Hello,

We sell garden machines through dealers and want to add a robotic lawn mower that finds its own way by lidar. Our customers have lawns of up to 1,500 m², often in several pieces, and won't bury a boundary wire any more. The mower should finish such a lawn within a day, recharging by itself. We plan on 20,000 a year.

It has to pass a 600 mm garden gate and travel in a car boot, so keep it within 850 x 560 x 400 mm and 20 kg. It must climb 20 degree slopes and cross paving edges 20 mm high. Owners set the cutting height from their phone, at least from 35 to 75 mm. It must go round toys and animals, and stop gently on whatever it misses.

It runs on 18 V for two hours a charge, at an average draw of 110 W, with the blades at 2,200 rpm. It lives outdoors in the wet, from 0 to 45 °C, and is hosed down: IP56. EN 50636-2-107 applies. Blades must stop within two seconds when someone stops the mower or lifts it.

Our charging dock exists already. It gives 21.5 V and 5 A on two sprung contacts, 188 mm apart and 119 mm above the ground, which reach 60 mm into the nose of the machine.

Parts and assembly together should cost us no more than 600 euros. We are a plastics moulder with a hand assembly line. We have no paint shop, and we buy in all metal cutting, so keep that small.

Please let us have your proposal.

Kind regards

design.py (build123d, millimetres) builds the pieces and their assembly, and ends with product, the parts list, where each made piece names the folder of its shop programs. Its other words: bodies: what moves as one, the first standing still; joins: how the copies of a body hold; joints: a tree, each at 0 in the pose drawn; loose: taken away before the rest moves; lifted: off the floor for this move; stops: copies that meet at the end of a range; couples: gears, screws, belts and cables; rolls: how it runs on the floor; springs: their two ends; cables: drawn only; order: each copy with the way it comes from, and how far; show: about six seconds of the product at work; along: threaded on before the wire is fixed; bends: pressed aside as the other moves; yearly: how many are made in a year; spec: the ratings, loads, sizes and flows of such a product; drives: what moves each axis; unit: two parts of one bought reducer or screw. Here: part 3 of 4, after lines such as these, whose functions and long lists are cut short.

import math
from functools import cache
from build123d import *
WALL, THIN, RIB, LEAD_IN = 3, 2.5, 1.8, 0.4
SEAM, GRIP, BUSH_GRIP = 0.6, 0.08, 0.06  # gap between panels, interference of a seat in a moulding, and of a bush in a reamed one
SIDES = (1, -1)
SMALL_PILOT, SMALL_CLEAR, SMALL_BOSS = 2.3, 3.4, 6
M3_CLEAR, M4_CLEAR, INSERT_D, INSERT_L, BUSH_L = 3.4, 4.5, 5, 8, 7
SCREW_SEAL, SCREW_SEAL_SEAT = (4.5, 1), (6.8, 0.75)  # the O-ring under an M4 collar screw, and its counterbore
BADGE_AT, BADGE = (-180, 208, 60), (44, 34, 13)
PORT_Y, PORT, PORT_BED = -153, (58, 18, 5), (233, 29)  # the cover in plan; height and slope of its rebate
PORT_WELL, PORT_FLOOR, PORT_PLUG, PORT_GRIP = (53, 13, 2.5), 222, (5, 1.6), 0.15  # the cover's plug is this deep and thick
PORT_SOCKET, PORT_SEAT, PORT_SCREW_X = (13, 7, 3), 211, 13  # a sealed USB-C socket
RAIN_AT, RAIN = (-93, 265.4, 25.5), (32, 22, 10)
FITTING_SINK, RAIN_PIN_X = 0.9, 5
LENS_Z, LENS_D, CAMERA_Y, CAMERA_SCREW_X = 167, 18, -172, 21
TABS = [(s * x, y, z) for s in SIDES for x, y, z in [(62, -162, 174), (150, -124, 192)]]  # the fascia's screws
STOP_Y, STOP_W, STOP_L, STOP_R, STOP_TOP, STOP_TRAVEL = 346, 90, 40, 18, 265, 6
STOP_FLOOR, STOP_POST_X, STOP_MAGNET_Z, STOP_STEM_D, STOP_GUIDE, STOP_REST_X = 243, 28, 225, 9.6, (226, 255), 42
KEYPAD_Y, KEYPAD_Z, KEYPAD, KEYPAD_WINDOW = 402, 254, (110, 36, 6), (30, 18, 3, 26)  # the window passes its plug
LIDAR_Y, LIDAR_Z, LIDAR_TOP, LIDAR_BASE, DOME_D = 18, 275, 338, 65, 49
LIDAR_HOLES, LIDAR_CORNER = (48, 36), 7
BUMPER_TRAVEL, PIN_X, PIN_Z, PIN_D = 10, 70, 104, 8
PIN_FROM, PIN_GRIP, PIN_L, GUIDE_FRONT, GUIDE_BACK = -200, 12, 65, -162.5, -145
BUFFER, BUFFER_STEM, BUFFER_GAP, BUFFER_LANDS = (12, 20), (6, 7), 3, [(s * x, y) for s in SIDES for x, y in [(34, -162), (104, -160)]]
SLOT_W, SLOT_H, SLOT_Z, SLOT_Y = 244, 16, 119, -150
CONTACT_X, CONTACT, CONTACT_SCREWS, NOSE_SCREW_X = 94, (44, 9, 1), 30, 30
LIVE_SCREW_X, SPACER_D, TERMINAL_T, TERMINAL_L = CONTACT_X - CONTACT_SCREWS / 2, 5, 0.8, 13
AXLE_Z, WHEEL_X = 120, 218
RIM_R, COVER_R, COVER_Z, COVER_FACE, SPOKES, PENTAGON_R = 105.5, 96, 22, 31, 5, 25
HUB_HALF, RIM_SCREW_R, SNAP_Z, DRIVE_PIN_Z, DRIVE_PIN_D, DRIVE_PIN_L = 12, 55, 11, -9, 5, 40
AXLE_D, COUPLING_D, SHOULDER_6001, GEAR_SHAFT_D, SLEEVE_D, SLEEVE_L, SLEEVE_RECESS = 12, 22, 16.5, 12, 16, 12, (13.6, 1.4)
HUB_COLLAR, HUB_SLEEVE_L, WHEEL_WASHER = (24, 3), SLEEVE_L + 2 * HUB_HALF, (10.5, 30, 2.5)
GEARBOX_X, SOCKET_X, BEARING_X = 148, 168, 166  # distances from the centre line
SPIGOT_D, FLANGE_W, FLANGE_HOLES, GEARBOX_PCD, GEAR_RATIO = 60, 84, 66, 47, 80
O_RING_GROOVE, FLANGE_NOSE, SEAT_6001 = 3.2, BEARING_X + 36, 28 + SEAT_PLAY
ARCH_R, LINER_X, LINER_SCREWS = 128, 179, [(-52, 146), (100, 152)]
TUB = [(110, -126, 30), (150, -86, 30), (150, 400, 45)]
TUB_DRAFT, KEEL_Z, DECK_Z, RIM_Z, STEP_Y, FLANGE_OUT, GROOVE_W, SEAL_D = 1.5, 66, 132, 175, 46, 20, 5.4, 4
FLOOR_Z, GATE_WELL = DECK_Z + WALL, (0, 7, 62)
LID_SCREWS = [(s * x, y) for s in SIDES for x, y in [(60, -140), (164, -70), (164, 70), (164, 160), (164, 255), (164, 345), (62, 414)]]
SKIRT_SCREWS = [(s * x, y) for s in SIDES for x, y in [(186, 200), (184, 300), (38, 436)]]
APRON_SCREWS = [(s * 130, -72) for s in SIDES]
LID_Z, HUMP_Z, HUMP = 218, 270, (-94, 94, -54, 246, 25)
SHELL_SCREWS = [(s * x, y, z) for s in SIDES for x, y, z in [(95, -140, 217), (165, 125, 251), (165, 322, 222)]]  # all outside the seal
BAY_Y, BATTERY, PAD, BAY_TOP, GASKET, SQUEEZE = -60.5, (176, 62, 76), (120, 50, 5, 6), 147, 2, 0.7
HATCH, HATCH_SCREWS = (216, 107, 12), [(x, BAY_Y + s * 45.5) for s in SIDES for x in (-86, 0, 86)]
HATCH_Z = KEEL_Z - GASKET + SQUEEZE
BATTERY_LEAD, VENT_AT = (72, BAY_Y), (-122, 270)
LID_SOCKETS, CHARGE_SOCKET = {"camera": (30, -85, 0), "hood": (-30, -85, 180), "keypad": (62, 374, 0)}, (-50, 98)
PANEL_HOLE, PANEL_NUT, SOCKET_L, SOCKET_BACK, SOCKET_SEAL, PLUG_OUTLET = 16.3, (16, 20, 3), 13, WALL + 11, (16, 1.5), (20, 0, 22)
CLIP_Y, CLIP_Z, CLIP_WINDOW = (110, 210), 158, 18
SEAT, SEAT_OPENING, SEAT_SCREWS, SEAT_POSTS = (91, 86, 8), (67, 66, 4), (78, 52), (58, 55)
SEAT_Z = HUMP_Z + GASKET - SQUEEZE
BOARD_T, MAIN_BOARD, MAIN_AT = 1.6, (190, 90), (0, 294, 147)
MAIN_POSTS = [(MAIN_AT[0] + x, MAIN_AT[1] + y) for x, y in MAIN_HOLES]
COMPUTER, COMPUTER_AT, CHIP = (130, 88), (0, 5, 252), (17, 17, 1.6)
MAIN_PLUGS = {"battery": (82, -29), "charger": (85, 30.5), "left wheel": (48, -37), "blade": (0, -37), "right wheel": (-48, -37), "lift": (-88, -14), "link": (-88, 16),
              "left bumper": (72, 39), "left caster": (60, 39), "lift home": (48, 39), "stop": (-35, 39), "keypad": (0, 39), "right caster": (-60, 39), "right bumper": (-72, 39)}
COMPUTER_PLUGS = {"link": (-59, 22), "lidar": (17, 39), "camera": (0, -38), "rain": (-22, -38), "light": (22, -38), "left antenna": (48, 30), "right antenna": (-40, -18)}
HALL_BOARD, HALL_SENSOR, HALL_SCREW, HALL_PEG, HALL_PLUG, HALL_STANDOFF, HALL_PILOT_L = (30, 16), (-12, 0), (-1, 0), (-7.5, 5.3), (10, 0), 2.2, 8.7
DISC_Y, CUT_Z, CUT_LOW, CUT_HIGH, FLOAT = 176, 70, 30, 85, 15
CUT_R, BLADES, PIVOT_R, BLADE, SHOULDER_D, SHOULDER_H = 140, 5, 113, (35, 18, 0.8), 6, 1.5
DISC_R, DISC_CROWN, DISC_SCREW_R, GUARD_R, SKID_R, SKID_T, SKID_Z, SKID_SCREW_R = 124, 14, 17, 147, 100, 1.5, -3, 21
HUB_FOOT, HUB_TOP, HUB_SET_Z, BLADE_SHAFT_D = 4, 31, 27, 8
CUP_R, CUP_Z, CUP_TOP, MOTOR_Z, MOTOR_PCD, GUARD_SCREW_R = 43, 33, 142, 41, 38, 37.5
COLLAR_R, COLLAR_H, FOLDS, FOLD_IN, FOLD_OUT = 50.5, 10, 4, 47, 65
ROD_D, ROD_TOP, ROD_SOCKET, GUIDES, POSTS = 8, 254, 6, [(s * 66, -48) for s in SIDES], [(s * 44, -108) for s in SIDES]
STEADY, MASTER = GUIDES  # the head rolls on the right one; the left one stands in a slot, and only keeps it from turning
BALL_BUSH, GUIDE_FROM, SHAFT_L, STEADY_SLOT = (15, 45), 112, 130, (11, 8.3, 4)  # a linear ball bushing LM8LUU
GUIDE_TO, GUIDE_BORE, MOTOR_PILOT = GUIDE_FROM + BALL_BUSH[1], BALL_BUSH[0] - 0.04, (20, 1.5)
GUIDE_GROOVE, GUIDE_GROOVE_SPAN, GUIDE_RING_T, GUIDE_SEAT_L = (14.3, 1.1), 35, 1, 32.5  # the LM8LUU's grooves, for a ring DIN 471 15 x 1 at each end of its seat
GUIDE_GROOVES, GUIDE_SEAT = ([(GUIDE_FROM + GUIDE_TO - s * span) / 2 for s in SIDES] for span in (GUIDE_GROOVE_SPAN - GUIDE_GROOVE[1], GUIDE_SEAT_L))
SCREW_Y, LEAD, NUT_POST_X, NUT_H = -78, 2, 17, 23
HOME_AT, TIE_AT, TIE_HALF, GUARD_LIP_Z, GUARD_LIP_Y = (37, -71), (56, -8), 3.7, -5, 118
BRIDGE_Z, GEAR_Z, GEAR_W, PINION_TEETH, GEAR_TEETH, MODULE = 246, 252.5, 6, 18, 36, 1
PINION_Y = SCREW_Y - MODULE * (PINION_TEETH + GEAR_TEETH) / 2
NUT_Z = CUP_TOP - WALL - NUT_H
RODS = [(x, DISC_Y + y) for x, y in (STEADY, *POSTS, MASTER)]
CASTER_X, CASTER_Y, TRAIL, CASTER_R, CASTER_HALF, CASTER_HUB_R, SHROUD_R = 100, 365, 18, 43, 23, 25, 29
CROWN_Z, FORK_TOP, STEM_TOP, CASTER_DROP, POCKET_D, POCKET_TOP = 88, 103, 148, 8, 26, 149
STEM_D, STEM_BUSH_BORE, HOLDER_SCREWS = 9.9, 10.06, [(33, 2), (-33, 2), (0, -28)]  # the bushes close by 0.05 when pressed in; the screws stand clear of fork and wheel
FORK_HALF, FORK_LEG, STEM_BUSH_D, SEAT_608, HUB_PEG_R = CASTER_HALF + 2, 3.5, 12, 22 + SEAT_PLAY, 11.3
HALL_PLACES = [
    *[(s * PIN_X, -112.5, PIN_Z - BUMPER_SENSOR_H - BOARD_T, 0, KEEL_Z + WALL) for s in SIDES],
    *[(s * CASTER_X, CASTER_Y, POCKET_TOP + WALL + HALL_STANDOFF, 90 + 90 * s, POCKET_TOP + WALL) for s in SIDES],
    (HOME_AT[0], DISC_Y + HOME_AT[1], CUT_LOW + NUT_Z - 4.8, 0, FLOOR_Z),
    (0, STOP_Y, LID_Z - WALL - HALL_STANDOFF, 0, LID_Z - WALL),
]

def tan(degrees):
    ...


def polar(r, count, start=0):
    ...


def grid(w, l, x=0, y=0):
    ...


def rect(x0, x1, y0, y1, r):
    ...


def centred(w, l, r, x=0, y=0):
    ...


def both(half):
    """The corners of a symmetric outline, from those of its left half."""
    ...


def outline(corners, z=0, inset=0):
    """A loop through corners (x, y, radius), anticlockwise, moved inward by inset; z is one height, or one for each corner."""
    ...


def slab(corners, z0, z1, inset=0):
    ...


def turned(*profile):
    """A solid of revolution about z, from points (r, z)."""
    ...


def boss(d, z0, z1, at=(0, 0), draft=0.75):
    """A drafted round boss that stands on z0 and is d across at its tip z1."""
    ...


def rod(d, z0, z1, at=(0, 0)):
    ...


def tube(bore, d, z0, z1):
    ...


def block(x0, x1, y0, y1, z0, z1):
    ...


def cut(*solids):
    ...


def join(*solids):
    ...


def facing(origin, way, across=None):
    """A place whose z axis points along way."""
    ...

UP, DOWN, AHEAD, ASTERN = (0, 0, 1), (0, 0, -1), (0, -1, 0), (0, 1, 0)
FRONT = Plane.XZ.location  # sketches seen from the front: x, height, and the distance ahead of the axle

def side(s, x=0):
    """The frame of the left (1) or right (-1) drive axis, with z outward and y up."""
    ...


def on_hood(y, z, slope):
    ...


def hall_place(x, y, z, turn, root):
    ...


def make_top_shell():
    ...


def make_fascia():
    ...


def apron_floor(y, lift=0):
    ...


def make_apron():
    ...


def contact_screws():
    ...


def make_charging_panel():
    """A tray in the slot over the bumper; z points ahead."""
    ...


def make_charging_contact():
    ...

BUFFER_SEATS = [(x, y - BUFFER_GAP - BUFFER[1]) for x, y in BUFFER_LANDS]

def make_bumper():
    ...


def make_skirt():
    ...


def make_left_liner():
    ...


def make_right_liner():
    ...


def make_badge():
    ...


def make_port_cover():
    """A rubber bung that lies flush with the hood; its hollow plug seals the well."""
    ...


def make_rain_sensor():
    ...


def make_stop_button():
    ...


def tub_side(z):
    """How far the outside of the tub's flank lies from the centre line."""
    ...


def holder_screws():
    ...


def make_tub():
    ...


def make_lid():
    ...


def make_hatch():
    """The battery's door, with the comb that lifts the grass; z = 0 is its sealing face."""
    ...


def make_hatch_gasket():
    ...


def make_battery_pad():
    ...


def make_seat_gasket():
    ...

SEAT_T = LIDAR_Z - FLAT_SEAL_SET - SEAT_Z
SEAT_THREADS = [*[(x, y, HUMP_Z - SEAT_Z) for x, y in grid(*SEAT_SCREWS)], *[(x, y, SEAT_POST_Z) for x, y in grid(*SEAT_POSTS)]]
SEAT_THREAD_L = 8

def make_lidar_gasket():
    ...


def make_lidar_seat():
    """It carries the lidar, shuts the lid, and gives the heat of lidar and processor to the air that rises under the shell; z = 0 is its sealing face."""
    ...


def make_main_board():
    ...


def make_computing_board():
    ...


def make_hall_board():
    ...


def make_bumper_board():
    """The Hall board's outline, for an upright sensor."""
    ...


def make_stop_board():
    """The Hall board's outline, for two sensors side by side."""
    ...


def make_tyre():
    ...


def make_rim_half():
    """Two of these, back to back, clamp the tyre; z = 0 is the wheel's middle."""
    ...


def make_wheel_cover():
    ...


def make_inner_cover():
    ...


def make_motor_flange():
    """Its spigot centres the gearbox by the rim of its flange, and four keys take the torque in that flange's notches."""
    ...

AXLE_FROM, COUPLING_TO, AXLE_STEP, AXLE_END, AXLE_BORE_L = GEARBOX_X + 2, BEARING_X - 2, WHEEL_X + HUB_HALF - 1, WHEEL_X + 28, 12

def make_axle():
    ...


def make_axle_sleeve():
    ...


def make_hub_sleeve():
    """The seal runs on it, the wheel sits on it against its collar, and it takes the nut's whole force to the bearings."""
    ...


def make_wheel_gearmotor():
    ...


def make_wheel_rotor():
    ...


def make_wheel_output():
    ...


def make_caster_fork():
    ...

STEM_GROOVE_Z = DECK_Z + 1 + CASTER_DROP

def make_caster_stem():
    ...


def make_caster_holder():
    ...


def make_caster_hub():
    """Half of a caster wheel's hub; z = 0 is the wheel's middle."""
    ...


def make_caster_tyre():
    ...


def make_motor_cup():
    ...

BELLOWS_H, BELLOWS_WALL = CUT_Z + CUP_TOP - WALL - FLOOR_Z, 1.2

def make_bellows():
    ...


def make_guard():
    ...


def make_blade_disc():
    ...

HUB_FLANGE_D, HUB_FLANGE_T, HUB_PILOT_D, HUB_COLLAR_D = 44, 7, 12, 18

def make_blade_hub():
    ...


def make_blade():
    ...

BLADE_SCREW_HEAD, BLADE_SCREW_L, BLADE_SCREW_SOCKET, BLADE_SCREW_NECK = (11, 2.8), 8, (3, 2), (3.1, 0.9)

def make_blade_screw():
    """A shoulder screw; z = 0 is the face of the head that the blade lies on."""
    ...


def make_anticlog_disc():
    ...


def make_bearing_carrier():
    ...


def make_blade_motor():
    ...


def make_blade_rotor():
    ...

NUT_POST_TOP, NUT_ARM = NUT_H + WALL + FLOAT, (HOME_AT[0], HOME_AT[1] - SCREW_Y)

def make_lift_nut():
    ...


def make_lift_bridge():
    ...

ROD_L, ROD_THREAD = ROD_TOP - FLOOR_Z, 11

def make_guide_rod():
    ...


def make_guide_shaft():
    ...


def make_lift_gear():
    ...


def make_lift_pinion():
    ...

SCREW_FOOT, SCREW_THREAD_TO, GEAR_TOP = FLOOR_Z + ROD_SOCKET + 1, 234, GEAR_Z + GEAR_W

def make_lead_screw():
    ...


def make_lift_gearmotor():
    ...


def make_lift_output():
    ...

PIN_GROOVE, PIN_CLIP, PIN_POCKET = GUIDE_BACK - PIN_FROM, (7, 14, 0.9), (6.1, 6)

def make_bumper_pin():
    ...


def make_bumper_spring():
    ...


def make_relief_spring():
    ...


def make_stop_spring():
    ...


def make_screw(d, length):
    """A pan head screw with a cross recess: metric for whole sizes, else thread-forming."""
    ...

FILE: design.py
@cache
def make_collar_screw(length):
    """A pan head screw M4 with a collar."""
    with BuildPart() as screw:
        join(turned((0, -length), (1.5, -length), (2, 0.5 - length), (2, 0), (5, 0), (5, 0.9), (3.8, 0.9), (3.6, 2.3), (2.4, 3.35), (0, 3.35)))
        cut(*[Rot(0, 0, a) * block(-2, 2, -0.45, 0.45, 1.3, 4) for a in (0, 90)])
    return screw.part


def make_set_screw():
    with BuildPart() as screw:
        join(turned((0, -5), (1.5, -5), (2, -4.5), (2, 0), (0, 0)))
        cut(slab([(x, y, 0) for x, y in polar(1.15, 6)], -2, 1))
    return screw.part


def make_nut(d, flats, h, collar=0):
    with BuildPart() as nut:
        with BuildSketch():
            RegularPolygon(flats / 2, 6, major_radius=False)
        extrude(amount=h)
        if collar:
            join(turned((0, h), (flats / 2 - 0.5, h), (max(flats / 2 - 1.6, d / 2 + 0.4), h + collar), (0, h + collar)))
        cut(rod(d, -1, h + collar + 1))
    return nut.part


@cache
def make_ring(bore, d, h):
    """Washers, shims, pins, magnets and inner rings."""
    with BuildPart() as part:
        join(tube(bore, d, 0, h) if bore else rod(d, 0, h))
    return part.part


def make_insert():
    with BuildPart() as insert:
        join(tube(4, INSERT_D, -INSERT_L, 0))
    return insert.part


@cache
def make_outer_ring(race, d, h):
    with BuildPart() as part:
        join(turned((race / 2 + 0.3, 0.3), (d / 2 - 2, 0.3), (d / 2 - 2, 0), (d / 2, 0), (d / 2, h), (d / 2 - 2, h), (d / 2 - 2, h - 0.3), (race / 2 + 0.3, h - 0.3)))
    return part.part


@cache
def make_flanged_bush(bore, d, flange, length):
    with BuildPart() as bush:
        join(turned((bore / 2, 0), (flange / 2, 0), (flange / 2, 1), (d / 2, 1), (d / 2, length), (bore / 2, length)))
    return bush.part


@cache
def make_lip_seal(bore, d, h):
    with BuildPart() as seal:
        join(turned((bore / 2, 0), (d / 2, 0), (d / 2, h), (d / 2 - 1.2, h), (d / 2 - 1.2, 1.5), (bore / 2 + 1.2, 1.5), (bore / 2 + 1.2, h - 1), (bore / 2, h - 1)))
    return seal.part


@cache
def make_clip(groove, d, t):
    with BuildPart() as clip:
        join(tube(groove, d, 0, t))
        cut(slab([(0, -groove * 0.4, 0), (d, -groove * 0.55, 0), (d, groove * 0.55, 0), (0, groove * 0.4, 0)], -1, 2))
    return clip.part


def make_guide_bush():
    d, w = GUIDE_GROOVE
    with BuildPart() as bush:
        join(tube(ROD_D + 0.03, BALL_BUSH[0], GUIDE_FROM, GUIDE_TO))
        cut(*[tube(d, BALL_BUSH[0] + 1, z - w / 2, z + w / 2) for z in GUIDE_GROOVES])
    return bush.part


@cache
def make_guide_ring():
    """A retaining ring as it sits in its groove, with two eyes for the pliers."""
    r, back, lug, eye = GUIDE_GROOVE[0] / 2, 2.2, 3.6, 1.7
    eyes = [Vector(r + lug / 2, 0).rotate(Axis.Z, s * 20) for s in SIDES]
    with BuildPart() as clip:
        with BuildSketch():
            with Locations((-back / 4, 0)):
                Circle(r + back * 3 / 4)
            with Locations(eyes):
                Circle(lug / 2)
                Circle(eye / 2, mode=Mode.SUBTRACT)
            Circle(r, mode=Mode.SUBTRACT)
            Rectangle(2 * r, 2, align=(Align.MIN, Align.CENTER), mode=Mode.SUBTRACT)
        extrude(amount=GUIDE_RING_T / 2, both=True)
    return clip.part


def make_o_ring(bore, cord):
    with BuildPart() as seal:
        Torus((bore + cord) / 2, cord / 2)
    return seal.part


def make_lid_seal():
    path = outline(both(TUB), 0, -GROOVE_W / 2)
    with BuildPart() as seal:
        with BuildSketch(Plane(path @ 0, z_dir=path % 0)):
            Circle(SEAL_D / 2)
        sweep(path=path)
    return seal.part


def make_bellows_clamp():
    r = COLLAR_R + 1.25 * BELLOWS_WALL - 0.2
    with BuildPart() as clamp:
        join(tube(2 * r, 2 * r + 1.2, 0, 7), block(-4, 4, r + 0.3, r + 4, 0, 7))
        cut(block(-3.4, 3.4, r + 0.8, r + 3.4, -1, 8))
    return clamp.part


def make_caster_axle():
    out = FORK_HALF + FORK_LEG + 0.1
    with BuildPart() as pin:
        join(turned((0, -out - 2), (6, -out - 2), (6, -out), (4, -out), (4, out), (3, out), (3, out + 0.75), (4, out + 0.75), (4, out + 2), (3.4, out + 2.6), (0, out + 2.6)))
    return pin.part


def make_panel_socket():
    """It goes in from the dry side, with its O-ring in its flange; z = 0 is the wall's outer face."""
    shank = PANEL_NUT[0] / 2
    with BuildPart() as socket:
        join(turned((0, -SOCKET_BACK), (6.5, -SOCKET_BACK), (6.5, -WALL - 3.5), (11, -WALL - 3.5), (11, -WALL), (shank + 2, -WALL), (shank + 2, -WALL - 1.15), (shank, -WALL - 1.15),
                    (shank, 4.5), (6, 4.5), (6, SOCKET_L), (4.5, SOCKET_L), (4.5, 6), (0, 6)))
    return socket.part


def make_angled_plug():
    """Its soft sleeve grips and seals on the socket's nose."""
    (reach, _, z), sleeve = PLUG_OUTLET, 6 - 0.18
    with BuildPart() as plug:
        join(turned((sleeve, 6), (7.5, 6), (7.5, 17), (6, 17), (6, z + 4), (4.5, z + 5.5), (0, z + 5.5), (0, 8), (4.3, 8), (4.3, SOCKET_L), (sleeve, SOCKET_L)),
             facing((0, 0, z), (1, 0, 0)) * boss(8, 0, reach, draft=2))
    return plug.part


def make_ring_terminal():
    with BuildPart() as terminal:
        join(slab(rect(-3.5, 7, -3.5, 3.5, 3), 0, TERMINAL_T), facing((0, 0, 2), (1, 0, 0)) * rod(3.6, 6, TERMINAL_L))
        cut(rod(3.2, -1, 2))
    return terminal.part


def make_buffer():
    (d, length), (stem, reach) = BUFFER, BUFFER_STEM
    with BuildPart() as buffer:
        join(turned((0, -reach), (stem / 2 - 0.6, -reach), (stem / 2, 1 - reach), (stem / 2, 0), (d / 2, 0), (d / 2, length - 1), (d / 2 - 1, length), (0, length)))
    return buffer.part


def make_harness_clip():
    """A gated loop on a self-adhesive foot; the leads run along x."""
    w = CLIP_WINDOW
    with BuildPart() as clip:
        join(slab(centred(20, w + 6, 2), 0, 1.5), Plane.YZ * slab(rect(-w / 2 - 1.2, w / 2 + 1.2, 0.3, w + 2.7, 2.2), -5, 5))
        cut(Plane.YZ * slab(rect(-w / 2, w / 2, 1.5, w + 1.5, 1), -6, 6), block(-6, 6, -0.4, 0.4, w, w + 4))
    return clip.part


def make_cable_tie():
    """Drawn tight round the cup's deck and the blade motor's lead."""
    loop = [(TIE_HALF, -WALL, 0.2), (TIE_HALF, 6.2, 3.4), (-TIE_HALF, 6.2, 3.4), (-TIE_HALF, -WALL, 0.2)]
    with BuildPart() as tie:
        join(Plane.YZ * slab(loop, -1.25, 1.25, -1), block(-2.2, 2.2, TIE_HALF + 0.2, TIE_HALF + 4, 0.3, 4.3))
        cut(Plane.YZ * slab(loop, -3, 3))
    return tie.part


def make_vent():
    with BuildPart() as vent:
        with BuildSketch():
            RegularPolygon(8, 6, major_radius=False)
        extrude(amount=4)
        join(rod(12, -9, 0), rod(14, 4, 6))
        cut(rod(6, -10, 3))
    return vent.part


def make_battery():
    with BuildPart() as pack:
        with BuildSketch():
            RectangleRounded(BATTERY[0], BATTERY[1], 6)
        extrude(amount=BATTERY[2])
        chamfer(pack.edges().group_by(Axis.Z)[-1], 2)
        join(slab(centred(8, 12, 1, BATTERY_LEAD[0]), BATTERY[2] - 1, BATTERY[2] + 12))  # its plug
    return pack.part


def make_lidar():
    height, r = LIDAR_TOP - LIDAR_Z, DOME_D / 2
    with BuildPart() as lidar:
        with BuildSketch():
            RectangleRounded(LIDAR_BASE, LIDAR_BASE, LIDAR_CORNER)
        extrude(amount=25)
        with BuildSketch(Plane.XZ):
            with BuildLine():
                Polyline((r - 16, height), (0, height), (0, 25), (r, 25), (r, height - 22))
                RadiusArc((r, height - 22), (r - 16, height), -23.5)
            make_face()
        revolve(axis=Axis.Z)
        cut(*[block(s * 31 - 2, s * 31 + 2, y - 1.5, y + 1.5, 4, 26) for s in SIDES for y in range(-21, 22, 7)], *[rod(3, -1, 6, at) for at in grid(*LIDAR_HOLES)])
    return lidar.part


def make_camera():
    """z points ahead, from the face that it is screwed to."""
    with BuildPart() as camera:
        join(slab(centred(30, 28, 4), -16, 0), slab(centred(2 * CAMERA_SCREW_X + 8, 10, 4), -2, 0), turned((0, 0), (LENS_D / 2 - 0.15, 0), (LENS_D / 2 - 0.15, 8), (6.5, 8.5), (6, 7.8), (3, 8.8), (0, 9)))
        cut(*[rod(SMALL_CLEAR, -3, 1, (s * CAMERA_SCREW_X, 0)) for s in SIDES])
    return camera.part


def make_port_socket():
    """Its mouth looks up and takes a USB-C plug; z = 0 is the face that it is screwed to."""
    top = PORT_FLOOR + 3 - PORT_SEAT
    with BuildPart() as socket:
        join(slab(centred(*PORT_SOCKET), -5, top), slab(centred(2 * PORT_SCREW_X + 8, 9, 4), -2, 0))
        cut(slab(centred(8.34, 2.56, 1.2), top - 6.2, top + 1).cut(slab(centred(6.69, 0.7, 0), top - 7, top - 1.75)), *[rod(SMALL_CLEAR, -3, 1, (s * PORT_SCREW_X, 0)) for s in SIDES])
    return socket.part


def make_status_light():
    with BuildPart() as led:
        join(turned((0, -1), (2.9, -1), (2.9, 0), (2.5, 0), (2.5, 2.5), (1.5, 3.8), (0, 3.8)))
    return led.part


def make_keypad():
    with BuildPart() as keypad:
        with BuildSketch():
            RectangleRounded(*KEYPAD)
        extrude(amount=1.2)
        join(*[boss(14, 1, 2.2, (x, 0), 45) for x in (-39, -13, 13, 39)])
    return keypad.part


def make_flat(w, l, t):
    """Antennas, the processor and its thermal pad."""
    with BuildPart() as part:
        Box(w, l, t, align=(Align.CENTER, Align.CENTER, Align.MIN))
    return part.part


# Places
CUTTER = Pos(0, DISC_Y, CUT_Z)
LIFT_NUT = Pos(0, DISC_Y + SCREW_Y, CUT_Z + NUT_Z)
BRIDGE = Pos(0, DISC_Y, BRIDGE_Z)
WHEELS = [side(s, WHEEL_X) for s in SIDES]
DRIVES = [side(s) for s in SIDES]
CASTERS = [Pos(s * CASTER_X, CASTER_Y) for s in SIDES]
CASTER_WHEELS = [facing((s * CASTER_X, CASTER_Y + TRAIL, CASTER_R), (s, 0, 0)) for s in SIDES]
PINS = [facing((s * PIN_X, PIN_FROM, PIN_Z), ASTERN) for s in SIDES]
PIVOTS = [CUTTER * Rot(0, 0, k * 360 / BLADES) * Pos(PIVOT_R, 0) for k in range(BLADES)]
HALLS = [hall_place(*place) for place in HALL_PLACES]
CLIPS = [facing((s * (tub_side(CLIP_Z) - WALL), y, CLIP_Z), (-s, 0, tan(TUB_DRAFT))) for s in SIDES for y in CLIP_Y]
PANEL_AT = FRONT * Pos(0, SLOT_Z, -SLOT_Y)
TERMINALS = [facing((s * LIVE_SCREW_X, SLOT_Y + WALL, SLOT_Z), ASTERN) for s in SIDES]
SOCKETS = {**{name: Pos(x, y, LID_Z) * Rot(0, 0, turn) for name, (x, y, turn) in LID_SOCKETS.items()},
           "charging": facing((tub_side(CHARGE_SOCKET[1]), *CHARGE_SOCKET), (1, 0, -tan(TUB_DRAFT)), (tan(TUB_DRAFT), 0, 1))}
SEAT_AT = Pos(0, LIDAR_Y, SEAT_Z)
FLIP = Rot(0, 180, 0)
BATTERY_Z = HATCH_Z + 2.2
ANTENNA, ANTENNA_AT = (16, 70, 0.8), [(s * 122, 70, LID_Z - WALL - 0.8) for s in SIDES]


def from_below(points, z):
    return [Pos(x, y, z) * FLIP for x, y in points]


def from_above(points, z):
    return [Pos(x, y, z) for x, y in points]


# Screws that pass a wall of the dry room clamp it with their collar, over an O-ring in a counterbore
IN_SEAT = Pos(0, 0, -SCREW_SEAL_SEAT[1] / 2)
ROD_SEALS = from_below(RODS, DECK_Z)
GEARBOX_SEALS = [at * Pos(x, y, SOCKET_X + WALL) for at in DRIVES for x, y in polar(GEARBOX_PCD / 2, 4, 45)]
MOTOR_SEALS = [CUTTER * at for at in from_below(polar(MOTOR_PCD / 2, 4), CUP_Z)]


if __name__ == "__main__":
    big_screw, mid_screw, small_screw = make_screw(4.2, 16), make_screw(3.5, 13), make_screw(2.9, 9.5)
    m4_screw, m3_screw, insert, washer = make_screw(4, 12), make_screw(3, 8), make_insert(), make_ring(4.3, 12, 1)
    tyre, rim_half, wheel_cover, inner_cover, flange, axle, sleeve = make_tyre(), make_rim_half(), make_wheel_cover(), make_inner_cover(), make_motor_flange(), make_axle(), make_axle_sleeve()
    gearmotor, rotor, output, o_ring, wheel_nut = make_wheel_gearmotor(), make_wheel_rotor(), make_wheel_output(), make_o_ring(SPIGOT_D, 2.5), make_nut(10, 16, 8.4, 3)
    fork, stem, holder, caster_hub, caster_tyre, caster_axle = make_caster_fork(), make_caster_stem(), make_caster_holder(), make_caster_hub(), make_caster_tyre(), make_caster_axle()
    blade, blade_screw, guide_rod, pin, contact, hall_board = make_blade(), make_blade_screw(), make_guide_rod(), make_bumper_pin(), make_charging_contact(), make_hall_board()
    bumper_board, bumper_spring, relief_spring, clamp = make_bumper_board(), make_bumper_spring(), make_relief_spring(), make_bellows_clamp()
    magnet, contact_nut, antenna, screw_seal = make_ring(0, 6, 3), make_nut(3, 5.5, 2.4, 1.6), make_flat(*ANTENNA), make_o_ring(*SCREW_SEAL)
    hub_sleeve, buffer, terminal, socket, plug, socket_nut = make_hub_sleeve(), make_buffer(), make_ring_terminal(), make_panel_socket(), make_angled_plug(), make_nut(*PANEL_NUT)
    assembly = Compound(children=[
        make_tub(),  # Tub-1
        make_lid(),  # Lid-1
        make_fascia(),  # Nose fascia-1
        make_apron(),  # Front apron-1

        make_skirt(),  # Rear skirt-1
        make_left_liner(),  # Left arch liner-1
        make_right_liner(),  # Right arch liner-1
        Pos(0, 0, RIM_Z - WALL + SEAL_D / 2) * make_lid_seal(),  # Lid seal-1
        *[at * big_screw for at in from_below(LID_SCREWS, RIM_Z - 2 * WALL)],  # Lid screw
        *[at * big_screw for at in from_below(SKIRT_SCREWS, RIM_Z - 3 * WALL)],  # Skirt screw
        *[Pos(x, y, z - WALL) * FLIP * big_screw for x, y, z in SHELL_SCREWS],  # Shell screw
        *[facing((x, y + 2.27, z), ASTERN) * big_screw for x, y, z in TABS],  # Fascia screw
        *[Pos(x, y, apron_floor(y) - 0.02) * FLIP * big_screw for x, y in APRON_SCREWS],  # Apron screw
        *[PANEL_AT * Pos(s * NOSE_SCREW_X, 0, THIN) * big_screw for s in SIDES],  # Nose screw
        *[facing((s * (SOCKET_X + THIN), y, z), (s, 0, 0)) * big_screw for s in SIDES for y, z in LINER_SCREWS],  # Liner screw
        on_hood(*BADGE_AT) * make_badge(),  # Badge-1
        on_hood(*BADGE_AT) * Pos(0, 0, -4) * make_status_light(),  # Status light-1
        make_port_cover(),  # Port cover-1
        Pos(0, PORT_Y, PORT_SEAT) * make_port_socket(),  # Port socket-1
        *[Pos(s * PORT_SCREW_X, PORT_Y, PORT_SEAT - 2) * FLIP * small_screw for s in SIDES],  # Port screw
        on_hood(*RAIN_AT) * make_rain_sensor(),  # Rain sensor body-1
        *[on_hood(*RAIN_AT) * Pos(s * RAIN_PIN_X, 0, -5) * make_ring(0, 3, 10) for s in SIDES],  # Rain sensor pin
        FRONT * Pos(0, LENS_Z, -CAMERA_Y) * make_camera(),  # Camera-1
        *[facing((s * CAMERA_SCREW_X, CAMERA_Y + 2, LENS_Z), ASTERN) * small_screw for s in SIDES],  # Camera screw
        Pos(0, KEYPAD_Y, KEYPAD_Z) * make_keypad(),  # Keypad-1
        Pos(0, STOP_Y) * make_stop_button(),  # Stop button-1
        Pos(0, STOP_Y, STOP_FLOOR) * make_stop_spring(),  # Stop spring-1
        *[Pos(s * STOP_POST_X, STOP_Y, STOP_FLOOR - WALL - 1) * washer for s in SIDES],  # Stop washer
        *[Pos(s * STOP_POST_X, STOP_Y, STOP_FLOOR - WALL - 1) * FLIP * mid_screw for s in SIDES],  # Stop screw
        Pos(0, STOP_Y, STOP_MAGNET_Z) * make_ring(0, 6, 6),  # Stop magnet-1
        SEAT_AT * make_lidar_seat(),  # Lidar seat-1
        Pos(0, LIDAR_Y, HUMP_Z) * make_seat_gasket(),  # Seat gasket-1
        *[at * make_screw(3, 10) for at in from_below(grid(*SEAT_SCREWS, y=LIDAR_Y), HUMP_Z - WALL)],  # Seat screw
        SEAT_AT * Pos(0, 0, SEAT_T) * make_lidar_gasket(),  # Lidar gasket-1
        Pos(0, LIDAR_Y, LIDAR_Z) * make_lidar(),  # Lidar-1
        *[at * m3_screw for at in from_below(grid(*LIDAR_HOLES, y=LIDAR_Y), SEAT_Z)],  # Lidar screw
        Pos(COMPUTER_AT) * make_computing_board(),  # Computing board-1
        Pos(0, LIDAR_Y, COMPUTER_AT[2] + BOARD_T) * make_flat(*CHIP),  # Processor-1
        Pos(0, LIDAR_Y, COMPUTER_AT[2] + BOARD_T + CHIP[2]) * make_flat(CHIP[0], CHIP[1], 2),  # Thermal pad-1
        *[at * m3_screw for at in from_below(grid(*SEAT_POSTS, y=LIDAR_Y), COMPUTER_AT[2])],  # Computing board screw
        *[Pos(at) * antenna for at in ANTENNA_AT],  # Antenna
        Pos(MAIN_AT) * make_main_board(),  # Main board-1
        *[at * small_screw for at in from_above(MAIN_POSTS, MAIN_AT[2] + BOARD_T)],  # Main board screw
        *[at * bumper_board for at in HALLS[:2]],  # Bumper board
        *[at * hall_board for at in HALLS[2:5]],  # Hall board
        HALLS[5] * make_stop_board(),  # Stop board-1
        *[at * Pos(*HALL_SCREW, BOARD_T) * small_screw for at in HALLS],  # Hall board screw
        SOCKETS["camera"] * socket,  # Camera socket-1
        *[SOCKETS[name] * socket for name in ("hood", "keypad")],  # Signal socket
        SOCKETS["charging"] * socket,  # Charging socket-1
        *[at * Pos(0, 0, -WALL - 0.575) * make_o_ring(*SOCKET_SEAL) for at in SOCKETS.values()],  # Socket O-ring
        *[at * socket_nut for at in SOCKETS.values()],  # Socket nut
        SOCKETS["camera"] * plug,  # Camera plug-1
        *[SOCKETS[name] * plug for name in ("hood", "keypad")],  # Signal plug
        SOCKETS["charging"] * plug,  # Charging plug-1
        *[at * make_harness_clip() for at in CLIPS],  # Harness clip
        CUTTER * Pos(*TIE_AT, CUP_TOP) * make_cable_tie(),  # Cable tie-1
        Pos(*VENT_AT, DECK_Z) * FLIP * make_vent(),  # Vent-1
        Pos(*VENT_AT, FLOOR_Z) * make_nut(12, 15, 5),  # Vent nut-1
        Pos(0, BAY_Y, BATTERY_Z) * make_battery(),  # Battery-1
        Pos(0, BAY_Y, BAY_TOP - PAD[3]) * make_battery_pad(),  # Battery pad-1
        Pos(0, BAY_Y, HATCH_Z) * make_hatch(),  # Battery hatch-1
        Pos(0, BAY_Y, HATCH_Z - SQUEEZE / 2) * make_hatch_gasket(),  # Hatch gasket-1
        *[at * insert for at in from_below(HATCH_SCREWS, KEEL_Z)],  # Hatch insert
        *[at * m4_screw for at in from_below(HATCH_SCREWS, HATCH_Z - WALL)],  # Hatch screw
        PANEL_AT * make_charging_panel(),  # Charging panel-1
        *[PANEL_AT * Pos(s * CONTACT_X, 0, THIN) * contact for s in SIDES],  # Charging contact
        *[PANEL_AT * Pos(x, 0, THIN + CONTACT[2]) * make_screw(3, 12) for x in contact_screws()],  # Contact screw
        *[at * Pos(0, 0, -WALL - THIN) * make_ring(3.2, SPACER_D, WALL + THIN) for at in TERMINALS],  # Contact spacer
        *[at * terminal for at in TERMINALS],  # Ring terminal
        *[PANEL_AT * Pos(x, 0, -WALL - TERMINAL_T * (abs(x) == LIVE_SCREW_X)) * FLIP * contact_nut for x in contact_screws()],  # Contact nut
        make_bumper(),  # Bumper-1
        *[facing((x, y, PIN_Z), ASTERN) * buffer for x, y in BUFFER_SEATS],  # Bumper buffer
        *[at * pin for at in PINS],  # Bumper pin
        *[at * Pos(0, 0, PIN_GRIP) * bumper_spring for at in PINS],  # Bumper spring
        *[at * Pos(0, 0, PIN_GROOVE) * Rot(0, 0, -90) * make_clip(*PIN_CLIP) for at in PINS],  # Bumper clip
        *[at * Pos(0, 0, PIN_L - PIN_POCKET[1]) * make_ring(0, 6, 6) for at in PINS],  # Bumper magnet
        *[at * flange for at in DRIVES],  # Motor flange
        *[at * gearmotor for at in DRIVES],  # Wheel gearmotor
        *[at * rotor for at in DRIVES],  # Wheel motor rotor
        *[at * output for at in DRIVES],  # Wheel gearbox output
        *[at * axle for at in DRIVES],  # Axle
        *[at * Pos(0, 0, BEARING_X + k * (8 + SLEEVE_L)) * make_ring(12, 17.1, 8) for at in DRIVES for k in (0, 1)],  # Axle bearing 2RS inner ring
        *[at * Pos(0, 0, BEARING_X + k * (8 + SLEEVE_L)) * make_outer_ring(17.1, 28, 8) for at in DRIVES for k in (0, 1)],  # Axle bearing 2RS outer ring
        *[at * Pos(0, 0, BEARING_X + 8) * sleeve for at in DRIVES],  # Axle sleeve
        *[at * Pos(0, 0, BEARING_X + 28) * hub_sleeve for at in DRIVES],  # Hub sleeve
        *[at * Pos(0, 0, BEARING_X + 28 + SLEEVE_RECESS[1] / 2) * make_o_ring(AXLE_D, 1) for at in DRIVES],  # Sleeve O-ring
        *[at * Pos(0, 0, BEARING_X + 28) * make_lip_seal(SLEEVE_D, 30, 7) for at in DRIVES],  # Axle seal
        *[at * Pos(0, 0, SOCKET_X - O_RING_GROOVE + 1.25) * o_ring for at in DRIVES],  # Flange O-ring
        *[at * make_collar_screw(30) for at in GEARBOX_SEALS],  # Gearbox screw
        *[at * IN_SEAT * screw_seal for at in GEARBOX_SEALS],  # Gearbox screw O-ring
        *[at * Pos(x, y, SOCKET_X + WALL) * big_screw for at in DRIVES for x, y in grid(FLANGE_HOLES, FLANGE_HOLES)],  # Flange screw
        *[at * facing((0, -DRIVE_PIN_L / 2, DRIVE_PIN_Z), (0, 1, 0)) * make_ring(0, DRIVE_PIN_D, DRIVE_PIN_L) for at in WHEELS],  # Drive pin
        *[at * turn * rim_half for at in WHEELS for turn in (FLIP, Pos())],  # Rim half
        *[at * tyre for at in WHEELS],  # Tyre
        *[at * Pos(x, y, WALL) * mid_screw for at in WHEELS for x, y in polar(RIM_SCREW_R, SPOKES)],  # Rim screw
        *[at * FLIP * inner_cover for at in WHEELS],  # Inner wheel cover
        *[at * wheel_cover for at in WHEELS],  # Wheel cover
        *[at * Pos(0, 0, HUB_HALF) * make_ring(*WHEEL_WASHER) for at in WHEELS],  # Wheel washer
        *[at * Pos(0, 0, HUB_HALF + WHEEL_WASHER[2]) * wheel_nut for at in WHEELS],  # Wheel nut
        *[at * holder for at in CASTERS],  # Caster holder
        *[at * mid_screw for at in from_below(holder_screws(), DECK_Z - WALL)],  # Holder screw
        *[at * end * make_flanged_bush(STEM_BUSH_BORE, STEM_BUSH_D + BUSH_GRIP, 18, BUSH_L) for at in CASTERS for end in (Pos(0, 0, FORK_TOP), Pos(0, 0, DECK_Z + 1) * FLIP)],  # Stem bush
        *[at * fork for at in CASTERS],  # Caster fork
        *[at * stem for at in CASTERS],  # Caster stem
        *[at * Pos(0, 0, STEM_GROOVE_Z) * make_clip(8, 16, 1) for at in CASTERS],  # Stem clip
        *[at * Pos(0, 0, STEM_TOP - 3) * magnet for at in CASTERS],  # Stem magnet
        *[at * turn * caster_hub for at in CASTER_WHEELS for turn in (FLIP, Pos())],  # Caster hub half
        *[at * caster_tyre for at in CASTER_WHEELS],  # Caster tyre
        *[at * turn * Pos(0, 0, CASTER_HALF - 7) * make_ring(8, 12.5, 7) for at in CASTER_WHEELS for turn in (FLIP, Pos())],  # Caster bearing 2RS inner ring
        *[at * turn * Pos(0, 0, CASTER_HALF - 7) * make_outer_ring(12.5, 22, 7) for at in CASTER_WHEELS for turn in (FLIP, Pos())],  # Caster bearing 2RS outer ring
        *[at * turn * Pos(0, 0, CASTER_HALF) * make_ring(8.1, 14, 1.5) for at in CASTER_WHEELS for turn in (FLIP, Pos())],  # Caster shim
        *[at * FLIP * caster_axle for at in CASTER_WHEELS],  # Caster axle
        *[at * FLIP * Pos(0, 0, FORK_HALF + FORK_LEG + 0.1) * make_clip(6, 12, 0.7) for at in CASTER_WHEELS],  # Caster axle clip
        *[at * guide_rod for at in from_above(RODS[:3], FLOOR_Z)],  # Guide rod
        Pos(*RODS[3], FLOOR_Z) * make_guide_shaft(),  # Guide shaft-1
        *[at * make_collar_screw(12) for at in ROD_SEALS],  # Rod foot screw
        *[at * IN_SEAT * screw_seal for at in ROD_SEALS],  # Rod screw O-ring
        *[at * m4_screw for at in from_above(RODS[:3], ROD_TOP + WALL)],  # Rod screw
        BRIDGE * make_lift_bridge(),  # Lift bridge-1
        BRIDGE * Pos(0, PINION_Y) * make_lift_gearmotor(),  # Lift gearmotor-1
        BRIDGE * Pos(0, PINION_Y) * make_lift_output(),  # Lift gearmotor shaft-1
        *[BRIDGE * Pos(s * 8.5, PINION_Y, WALL) * m3_screw for s in SIDES],  # Lift motor screw
        Pos(0, DISC_Y + PINION_Y, GEAR_Z) * make_lift_pinion(),  # Lift pinion-1
        Pos(0, DISC_Y + PINION_Y, GEAR_TOP) * make_ring(4, 9.7, 1.3),  # Pinion retainer-1
        Pos(0, DISC_Y + SCREW_Y, GEAR_Z) * make_lift_gear(),  # Lift gear-1
        Pos(0, DISC_Y + SCREW_Y, GEAR_TOP) * make_clip(3.2, 7, 0.6),  # Gear clip-1
        Pos(0, DISC_Y + SCREW_Y) * make_lead_screw(),  # Lead screw-1
        *[Pos(0, DISC_Y + SCREW_Y) * end * make_flanged_bush(5.02, 7, 11, 5) for end in (Pos(0, 0, SCREW_FOOT) * FLIP, Pos(0, 0, BRIDGE_Z - 1))],  # Lead screw bush
        LIFT_NUT * make_lift_nut(),  # Lift nut-1
        LIFT_NUT * Pos(*NUT_ARM) * magnet,  # Lift magnet-1
        *[LIFT_NUT * Pos(s * NUT_POST_X, 0, WALL) * relief_spring for s in SIDES],  # Relief spring
        *[LIFT_NUT * Pos(s * NUT_POST_X, 0, NUT_POST_TOP) * washer for s in SIDES],  # Float washer
        *[LIFT_NUT * Pos(s * NUT_POST_X, 0, NUT_POST_TOP + 1) * mid_screw for s in SIDES],  # Float screw
        CUTTER * make_motor_cup(),  # Motor cup-1
        CUTTER * Pos(*MASTER) * make_guide_bush(),  # Guide bush-1
        *[CUTTER * Pos(*MASTER, z) * Rot(0, 0, 180) * make_guide_ring() for z in GUIDE_GROOVES],  # Guide bush ring
        Pos(0, DISC_Y, FLOOR_Z) * make_bellows(),  # Bellows-1
        *[Pos(0, DISC_Y, FLOOR_Z + z) * clamp for z in (1, BELLOWS_H - 7)],  # Bellows clamp
        CUTTER * Pos(0, 0, CUP_Z + 6) * FLIP * make_lip_seal(10, 18, 4),  # Blade shaft seal-1
        CUTTER * Pos(0, 0, MOTOR_Z) * make_blade_motor(),  # Blade motor-1
        CUTTER * make_blade_rotor(),  # Blade motor rotor-1
        *[at * make_collar_screw(16) for at in MOTOR_SEALS],  # Blade motor screw
        *[at * IN_SEAT * screw_seal for at in MOTOR_SEALS],  # Motor screw O-ring
        CUTTER * make_guard(),  # Cutter guard-1
        *[CUTTER * at * mid_screw for at in from_below(polar(GUARD_SCREW_R, 4, 45), CUP_Z - WALL)],  # Guard screw
        CUTTER * make_blade_hub(),  # Blade hub-1
        CUTTER * facing((0, 8.5, HUB_SET_Z), (0, 1, 0)) * make_set_screw(),  # Hub set screw-1
        CUTTER * make_blade_disc(),  # Blade disc-1
        *[CUTTER * at * make_screw(4, 10) for at in from_below(polar(DISC_SCREW_R, 3, 30), DISC_CROWN)],  # Disc screw
        *[at * Pos(0, 0, SHOULDER_H) * FLIP * insert for at in PIVOTS],  # Blade insert
        *[at * blade for at in PIVOTS],  # Blade
        *[at * blade_screw for at in PIVOTS],  # Blade screw
        CUTTER * Pos(0, 0, SKID_Z) * make_bearing_carrier(),  # Bearing carrier-1
        CUTTER * Pos(0, 0, SKID_Z) * make_ring(8, 12.5, 7),  # Anti-clog bearing 2RS inner ring-1
        CUTTER * Pos(0, 0, SKID_Z) * make_outer_ring(12.5, 22, 7),  # Anti-clog bearing 2RS outer ring-1
        CUTTER * Pos(0, 0, SKID_Z - SKID_T) * make_anticlog_disc(),  # Anti-clog disc-1
        *[CUTTER * at * small_screw for at in from_below(polar(SKID_SCREW_R, 3), SKID_Z - SKID_T)],  # Anti-clog screw
        CUTTER * Pos(0, 0, SKID_Z - 1) * washer,  # Shaft washer-1
        CUTTER * Pos(0, 0, SKID_Z - 1) * FLIP * m4_screw,  # Shaft screw-1
        make_top_shell(),  # Top shell-1
    ])


def n(name, *numbers):
    """Copies of a piece by their numbers."""
    return [f"{name}-{k}" for k in numbers]


def every(name, count):
    return n(name, *range(1, count + 1))


def share(k, *names):
    """The copies of the left (k = 1) or right (k = 2) side; (name, count) if a side has several."""
    pairs = [(name, 1) if isinstance(name, str) else name for name in names]
    return [copy for name, count in pairs for copy in n(name, *range((k - 1) * count + 1, k * count + 1))]


def put(copies, way=None, travel=30, **more):
    return {"put": [copies] if isinstance(copies, str) else copies, **({"from": list(way), "travel": travel} if way else {}), **more}


def made(folder, material, finish, **more):
    return {"folder": folder, "material": material, "finish": finish, **more}


def bought(name, material, finish, grams=None, **more):
    return {"bought": name, "material": material, "finish": finish, **({"grams": grams} if grams else {}), **more}


def standard(code, *names):
    return {name: {"bought": code, "finish": "stainless steel"} for name in names}


def thread(male, d, pitch, start, end):
    return {"male": male, "d": d, "pitch": pitch, "from": list(start), "to": list(end)}


def tapped(d, pitch, points, z0, z1):
    return [thread(False, d, pitch, (x, y, z0), (x, y, z1)) for x, y in points]


def lead(d, colour, start, *points, end=DOWN):
    """A cable that leaves its first point toward start and enters its last toward end; a point is (x, y, z) on the chassis, or (body, x, y, z)."""
    bodies, at = [p[0] if len(p) == 4 else "chassis" for p in points], [Vector(p[-3:]) for p in points]
    ways = [Vector(start), *[((b - a).normalized() + (c - b).normalized()).normalized() for a, b, c in zip(at, at[1:], at[2:])], Vector(end)]
    return {"d": d, "finish": f"{colour} rubber", "through": [[body, list(p), list(way)] for body, p, way in zip(bodies, at, ways)]}


def main_plug(plug):
    return (MAIN_AT[0] + MAIN_PLUGS[plug][0], MAIN_AT[1] + MAIN_PLUGS[plug][1], MAIN_AT[2] + BOARD_T)


def computer_plug(plug):
    return (COMPUTER_AT[0] + COMPUTER_PLUGS[plug][0], COMPUTER_AT[1] + COMPUTER_PLUGS[plug][1], COMPUTER_AT[2])


def behind_socket(name, x=0, y=0):
    return tuple((SOCKETS[name] * Pos(x, y, -SOCKET_BACK)).position)


def into_plug(name, y=0, z=0):
    """The last two points of a lead that ends in one of the angled plugs."""
    return [tuple((SOCKETS[name] * Pos(PLUG_OUTLET) * Pos(x, y, z)).position) for x in (5, 0)]


def through_clips(x, z):
    return [(x, y + s * 10, z) for y in CLIP_Y for s in (-1, 1)]


def hall_plug(k):
    return tuple((HALLS[k] * Pos(*HALL_PLUG, BOARD_T)).position)


def drive_steps(k):
    s = SIDES[k - 1]
    out, back, (inner, outer) = (s, 0, 0), (-s, 0, 0), (2 * k - 1, 2 * k)
    bearing = lambda j: n("Axle bearing 2RS inner ring", j) + n("Axle bearing 2RS outer ring", j)
    return [
        {"group": f"gearmotor {k}", "steps": [put(share(k, "Wheel gearmotor", "Wheel motor rotor", "Wheel gearbox output")), put(f"Axle-{k}", out)]},
        {"group": f"drive {k}", "steps": [
            put(f"Motor flange-{k}"), put(bearing(inner), back), put(f"Axle sleeve-{k}", out, 35), put(bearing(outer), out), put(f"Axle seal-{k}", out), put(f"@gearmotor {k}", back, 110),
            put(share(k, ("Gearbox screw O-ring", 4)), out, 40), put(share(k, ("Gearbox screw", 4)), out, 40), put(f"Sleeve O-ring-{k}", out, 60),
            put(f"Hub sleeve-{k}", out, 60), put(f"Drive pin-{k}", UP, 40), put(f"Flange O-ring-{k}", back, 145)]},
        put(f"@drive {k}", out, 150), put(share(k, ("Flange screw", 4)), out)]


def caster_steps(k):
    s = SIDES[k - 1]
    out, back, (inner, outer) = (s, 0, 0), (-s, 0, 0), (2 * k - 1, 2 * k)
    bearing = lambda j: n("Caster bearing 2RS inner ring", j) + n("Caster bearing 2RS outer ring", j)
    return [
        {"group": f"caster wheel {k}", "steps": [put(f"Caster tyre-{k}"), put(f"Caster hub half-{inner}", back), put(f"Caster hub half-{outer}", out), put(bearing(inner), back), put(bearing(outer), out)]},
        {"group": f"caster holder {k}", "steps": [put(f"Caster holder-{k}"), put(f"Stem bush-{inner}", DOWN), put(f"Stem bush-{outer}", UP)]},
        {"group": f"caster {k}", "steps": [
            put(f"Caster fork-{k}"), put(f"Caster stem-{k}", UP), put(f"Stem magnet-{k}", UP), put(f"@caster wheel {k}", DOWN, 70), put(n("Caster shim", inner, outer), DOWN, 50),
            put(f"Caster axle-{k}", out, 65), put(f"Caster axle clip-{k}", ASTERN, 15), put(f"@caster holder {k}", UP, 50), put(f"Stem clip-{k}", (-1, 0, 0), 15)]},
        put(f"@caster {k}", DOWN, 90), put(share(k, ("Holder screw", 3)), DOWN, 20)]


def wheel_steps(k):
    s = SIDES[k - 1]
    out, back = (s, 0, 0), (-s, 0, 0)
    return [
        put("Left arch liner-1" if k == 1 else "Right arch liner-1", out, 100), put(share(k, ("Liner screw", 2)), out),
        {"group": f"wheel {k}", "steps": [put(f"Rim half-{2 * k - 1}"), put(f"Tyre-{k}", out, 40), put(f"Rim half-{2 * k}", out, 40), put(share(k, ("Rim screw", SPOKES)), out),
                                          put(f"Inner wheel cover-{k}", back)]},
        put(f"@wheel {k}", out, 80), put(f"Wheel washer-{k}", out), put(f"Wheel nut-{k}", out), put(f"Wheel cover-{k}", out)]


def normal(at):
    return (0, -math.sin(math.radians(at[2])), math.cos(math.radians(at[2])))


SHELL_GREY, BODY_GREY, BLACK = "#48494c plastic", "#3b4045 plastic", "#1c1c1e plastic"
GEARMOTOR = "brushless motor 42 mm, 18 V 50 W 4000 rpm, with planetary gearbox 80:1, round flange with four notches, keyed 12 mm shaft and Hall encoder"
BLADE_MOTOR = "brushless motor 57 mm, 18 V 100 W 2200 rpm, with Hall sensors and sealed bearings"
LIFT_MOTOR = "geared DC motor 25 mm, 18 V 4 W, 34:1, 180 rpm 0.15 N m, with Hall encoder and suppression capacitors"
CODINGS = {"Camera": "8 poles, shielded", "Signal": "6 poles", "Charging": "2 poles, 10 A"}
NAMED_SIDES = list(enumerate(("left", "right"), 1))
SOCKET_WAY = (1, 0, -tan(TUB_DRAFT))
LIFT_RANGE = [CUT_LOW - CUT_Z, CUT_HIGH - CUT_Z]
LIFT_AXIS = [0, DISC_Y + SCREW_Y, CUT_Z + NUT_Z]

product = {
    "name": "Lidar robotic lawn mower",
    "yearly": 20000,
    "pieces": {
        "Top shell": made("top_shell", "ASA", SHELL_GREY), "Nose fascia": made("fascia", "ASA", SHELL_GREY), "Front apron": made("apron", "ASA", BODY_GREY),
        "Rear skirt": made("skirt", "ASA", BODY_GREY), "Left arch liner": made("left_liner", "ASA", "#26282b plastic"), "Right arch liner": made("right_liner", "ASA", "#26282b plastic"),
        "Badge": made("badge", "PC", "#66676b plastic"), "Port cover": made("port_cover", "rubber EPDM", "#48494c rubber"),
        "Rain sensor body": made("rain_sensor", "ASA", "#3a3b3e plastic"), "Stop button": made("stop_button", "ASA", "#d5384f plastic"), "Bumper": made("bumper", "ASA", "#5a5b5d plastic"),
        "Charging panel": made("charging_panel", "ASA", BLACK), "Charging contact": made("charging_contact", "brass C260", "nickel"),
        "Bumper pin": made("bumper_pin", "stainless steel 304", "stainless steel"),
        "Bumper spring": made("bumper_spring", "stainless steel 304", "stainless steel"), "Relief spring": made("relief_spring", "stainless steel 304", "stainless steel"),
        "Stop spring": made("stop_spring", "stainless steel 304", "stainless steel"),
        "Tub": made("tub", "PC-ABS", "#303235 plastic"), "Lid": made("lid", "PC-ABS", "#303235 plastic"), "Battery hatch": made("hatch", "PC-ABS", "#303235 plastic"),
        # The two foam gaskets are closed-cell EPDM
        "Hatch gasket": made("hatch_gasket", "foam", "black foam"), "Seat gasket": made("seat_gasket", "foam", "black foam"), "Battery pad": made("battery_pad", "foam", "dark grey foam"),
        "Lidar gasket": made("lidar_gasket", "silicone", "grey rubber"),
        "Lidar seat": made("lidar_seat", "aluminium A380", "aluminium", threads=[thread(False, 3, 0.5, (x, y, z), (x, y, z + SEAT_THREAD_L)) for x, y, z in SEAT_THREADS]),
        "Main board": made("main_board", "FR4", "green"), "Computing board": made("computing_board", "FR4", "green"), "Hall board": made("hall_board", "FR4", "green"),
        "Bumper board": made("bumper_board", "FR4", "green"), "Stop board": made("stop_board", "FR4", "green"),
        "Tyre": made("tyre", "rubber NR", "black rubber"), "Rim half": made("rim_half", "PP-GF30", "#b0485c plastic"), "Wheel cover": made("wheel_cover", "ASA", "#58595c plastic"),
        "Inner wheel cover": made("inner_cover", "ASA", "#58595c plastic"), "Motor flange": made("motor_flange", "PA6-GF30", BLACK),
        "Axle": made("axle", "stainless steel 303", "stainless steel", threads=[thread(True, 10, 1.5, (0, 0, AXLE_STEP), (0, 0, AXLE_END))]),
        "Axle sleeve": made("axle_sleeve", "stainless steel 303", "stainless steel"), "Hub sleeve": made("hub_sleeve", "stainless steel 303", "stainless steel"),
        "Caster holder": made("caster_holder", "PA6-GF30", BLACK), "Caster fork": made("caster_fork", "PA6-GF30", "#303235 plastic"), "Caster stem": made("caster_stem", "stainless steel 304", "stainless steel"),
        "Caster hub half": made("caster_hub", "PA6", "#4a4b4e plastic"), "Caster tyre": made("caster_tyre", "rubber NR", "#262626 rubber"),
        "Guide rod": made("guide_rod", "stainless steel 303", "stainless steel", threads=tapped(4, 0.7, [(0, 0)], 0, ROD_THREAD) + tapped(4, 0.7, [(0, 0)], ROD_L, ROD_L - ROD_THREAD)),
        "Lift bridge": made("lift_bridge", "PA6-GF30", BLACK), "Lift pinion": made("lift_pinion", "PA6", "white plastic"), "Lift gear": made("lift_gear", "acetal (POM)", "white plastic"),
        "Lift nut": made("lift_nut", "acetal (POM)", "white plastic", threads=tapped(8, LEAD, [(0, 0)], 0, NUT_H)),
        "Motor cup": made("motor_cup", "PA6-GF30", BLACK), "Bellows": made("bellows", "rubber EPDM", "black rubber"), "Cutter guard": made("guard", "PP", BLACK),
        "Blade hub": made("blade_hub", "aluminium 6061-T6", "aluminium", threads=[*tapped(4, 0.7, polar(DISC_SCREW_R, 3, 30), DISC_CROWN + WALL, DISC_CROWN + WALL + HUB_FLANGE_T),
                                                                                   thread(False, 4, 0.7, (0, 9, HUB_SET_Z), (0, 4, HUB_SET_Z))]),
        "Blade disc": made("blade_disc", "PA6-GF30", BLACK), "Blade": made("blade", "stainless steel 420", "stainless steel"),
        "Blade screw": made("blade_screw", "bolt steel 23MnB4", "zinc steel", threads=[thread(True, 4, 0.7, (0, 0, SHOULDER_H), (0, 0, SHOULDER_H + BLADE_SCREW_L))]),
        "Bearing carrier": made("bearing_carrier", "PA6-GF30", BLACK), "Anti-clog disc": made("anticlog_disc", "aluminium 5052-H32", "aluminium"),

        "Wheel gearmotor": bought(GEARMOTOR, "steel", "zinc steel", 700, threads=tapped(4, 0.7, polar(GEARBOX_PCD / 2, 4, 45), GEARBOX_X, GEARBOX_X - 8)),
        "Wheel motor rotor": bought(GEARMOTOR, "steel", "steel", 130), "Wheel gearbox output": bought(GEARMOTOR, "steel", "steel", 150),
        "Blade motor": bought(BLADE_MOTOR, "steel", "zinc steel", 720, threads=tapped(4, 0.7, polar(MOTOR_PCD / 2, 4), 0, 10)),
        "Blade motor rotor": bought(BLADE_MOTOR, "steel", "steel", 280, threads=tapped(4, 0.7, [(0, 0)], SKID_Z + 0.5, SKID_Z + 13.5)),
        "Lift gearmotor": bought(LIFT_MOTOR, "steel", "zinc steel", 95, threads=tapped(3, 0.5, [(s * 8.5, 0) for s in SIDES], 0, -6.5)), "Lift gearmotor shaft": bought(LIFT_MOTOR, "steel", "steel", 5),
        "Lead screw": bought("lead screw Tr8x2, stainless, with 5 mm journals, one with a flat and a clip groove", "stainless steel 304", "stainless steel", threads=[thread(True, 8, LEAD, (0, 0, SCREW_FOOT), (0, 0, SCREW_THREAD_TO))]),
        "Lidar": bought("dome lidar, 360 degrees, 905 nm, 30 m, 9 to 27 V 6.5 W, 100BASE-TX, IP67, with inertial unit", "aluminium", "#151517 plastic", 265, threads=tapped(3, 0.5, grid(*LIDAR_HOLES), 0, 6)),
        "Camera": bought("sealed USB camera module 1080p, 5 V 1 W, IP67, with glass window", "PC", "#101012 plastic", 25),
        "Port socket": bought("USB-C panel socket with two ears, IP67, overmoulded on its lead, 5 V 0.5 A", "PA6", BLACK, 6),
        "Battery": bought("lithium-ion battery pack 18 V 13 Ah 234 Wh, 5S5P 18650, with protection circuit and thermistor", "ABS", "#2a5db0 plastic", 1400),
        "Keypad": bought("membrane keypad, 4 keys, on a stiff self-adhesive backing, IP67", "PET", "#26282b plastic", 6), "Status light": bought("RGB LED 5 mm, wired, 20 mA", "acrylic", "clear", 1),
        "Antenna": bought("self-adhesive antenna for 4G, Wi-Fi and Bluetooth, with coaxial lead", "PET", BLACK, 3),
        "Processor": bought("application processor in one package with its memory and regulators, BGA 17 x 17, 5 V 4 W", "epoxy", BLACK, 2), "Thermal pad": bought("thermal pad 17 x 17 x 2, 5 W/mK", "silicone", "#8fb0d0 rubber"),
        "Vent": bought("membrane vent M12x1.5, IP68", "PA6", BLACK, threads=[thread(True, 12, 1.5, (0, 0, 0), (0, 0, -9))]),
        "Vent nut": bought("lock nut M12x1.5, polyamide", "PA6", BLACK, threads=tapped(12, 1.5, [(0, 0)], 0, 5)),
        "Lid seal": bought("O-ring, 4 mm silicone cord, 40 Shore A, spliced", "silicone", "#d8d8d8 rubber"), "Flange O-ring": {"bought": "ORING 60x2.5"}, "Sleeve O-ring": {"bought": "ORING 12x1"},
        "Drive pin": bought("dowel pin ISO 8734 5x40, hardened stainless", "stainless steel 420", "stainless steel"),
        **{f"{name} socket": bought(f"keyed push-in panel socket, polyamide, {poles}, rear mounting M16x1.5, IP67, with pigtail", "PA6", BLACK, 5,
                                    threads=[thread(True, PANEL_NUT[0], 1.5, (0, 0, 4.5), (0, 0, -1))]) for name, poles in CODINGS.items()},
        **{f"{name} plug": bought(f"keyed push-in angled plug, {poles}, overmoulded on its lead, IP67", "TPU", BLACK, 6) for name, poles in CODINGS.items()},
        "Socket nut": bought("lock nut M16x1.5, polyamide", "PA6", BLACK, threads=tapped(PANEL_NUT[0], 1.5, [(0, 0)], 0, PANEL_NUT[2])), "Socket O-ring": {"bought": "ORING 16x1.5"},
        **{f"{name} screw O-ring": {"bought": "ORING 4.5x1"} for name in ("Rod", "Gearbox", "Motor")},
        **{name: bought(f"pan head screw with collar DIN 967 M4x{length}, stainless", "stainless steel 304", "stainless steel", threads=[thread(True, 4, 0.7, (0, 0, 0), (0, 0, -length))])
           for name, length in (("Rod foot screw", 12), ("Blade motor screw", 16), ("Gearbox screw", 30))},
        "Contact spacer": bought("spacer 3.2x5x5.5, brass", "brass C360", "nickel"), "Ring terminal": bought("crimp ring terminal M3, 1.5 mm2, tinned copper", "copper", "tin"),
        "Bumper buffer": bought("push-in rubber buffer 12 x 20, EPDM 60 Shore A", "rubber EPDM", "black rubber"),
        "Axle seal": bought("shaft lip seal 16x30x7, NBR", "rubber NBR", "black rubber"), "Blade shaft seal": bought("shaft lip seal 10x18x4, NBR", "rubber NBR", "black rubber"),
        "Harness clip": bought("self-adhesive harness clip, 18 x 18, polyamide", "PA6", "white plastic"), "Cable tie": bought("cable tie 2.5 mm, polyamide", "PA6", BLACK, flexible=True),
        "Pinion retainer": bought("push-on retaining washer for a 4 mm shaft, spring steel", "spring steel", "blackened steel", 0.2),
        "Bellows clamp": bought("ear clamp 103 x 7, stainless", "stainless steel 304", "stainless steel", flexible=True),
        "Stem bush": bought("flanged polymer plain bearing 10x12x7", "acetal (POM)", "#d9d2a0 plastic"), "Lead screw bush": bought("flanged polymer plain bearing 5x7x5", "acetal (POM)", "#d9d2a0 plastic"),
        "Guide bush": bought("linear ball bushing LM8LUU 8x15x45", "bearing steel 100Cr6", "steel", 31),

        "Guide bush ring": bought("retaining ring DIN 471 15x1, spring steel", "spring steel", "blackened steel", flexible=True),
        "Guide shaft": bought("linear shaft 8 h6 x 130, hardened and ground stainless, tapped M4 at one end", "stainless steel 420", "stainless steel", threads=tapped(4, 0.7, [(0, 0)], 0, ROD_THREAD)),
        "Wheel washer": bought("washer ISO 7093 M10, stainless", "stainless steel 304", "stainless steel"),
        "Caster axle": bought("clevis pin 8 x 60 with clip groove, stainless", "stainless steel 304", "stainless steel"), "Caster shim": bought("shim washer DIN 988 8x14x1.5, stainless", "stainless steel 304", "stainless steel"),
        **{name: bought("washer ISO 7093 M4, stainless", "stainless steel 304", "stainless steel") for name in ("Stop washer", "Float washer", "Shaft washer")},
        **standard("TAPPING 4.2x16", "Lid screw", "Skirt screw", "Shell screw", "Fascia screw", "Apron screw", "Nose screw", "Liner screw", "Flange screw"),
        **standard("TAPPING 3.5x13", "Stop screw", "Rim screw", "Holder screw", "Float screw", "Guard screw"),
        **standard("TAPPING 2.9x9.5", "Camera screw", "Port screw", "Main board screw", "Anti-clog screw", "Hall board screw"),
        # Gearbox, motor, rod, disc, shaft, set and blade screws carry a nylon locking patch
        **standard("ISO7045 M3x8", "Lidar screw", "Computing board screw", "Lift motor screw"), **standard("ISO7045 M3x10", "Seat screw"), **standard("ISO7045 M3x12", "Contact screw"),
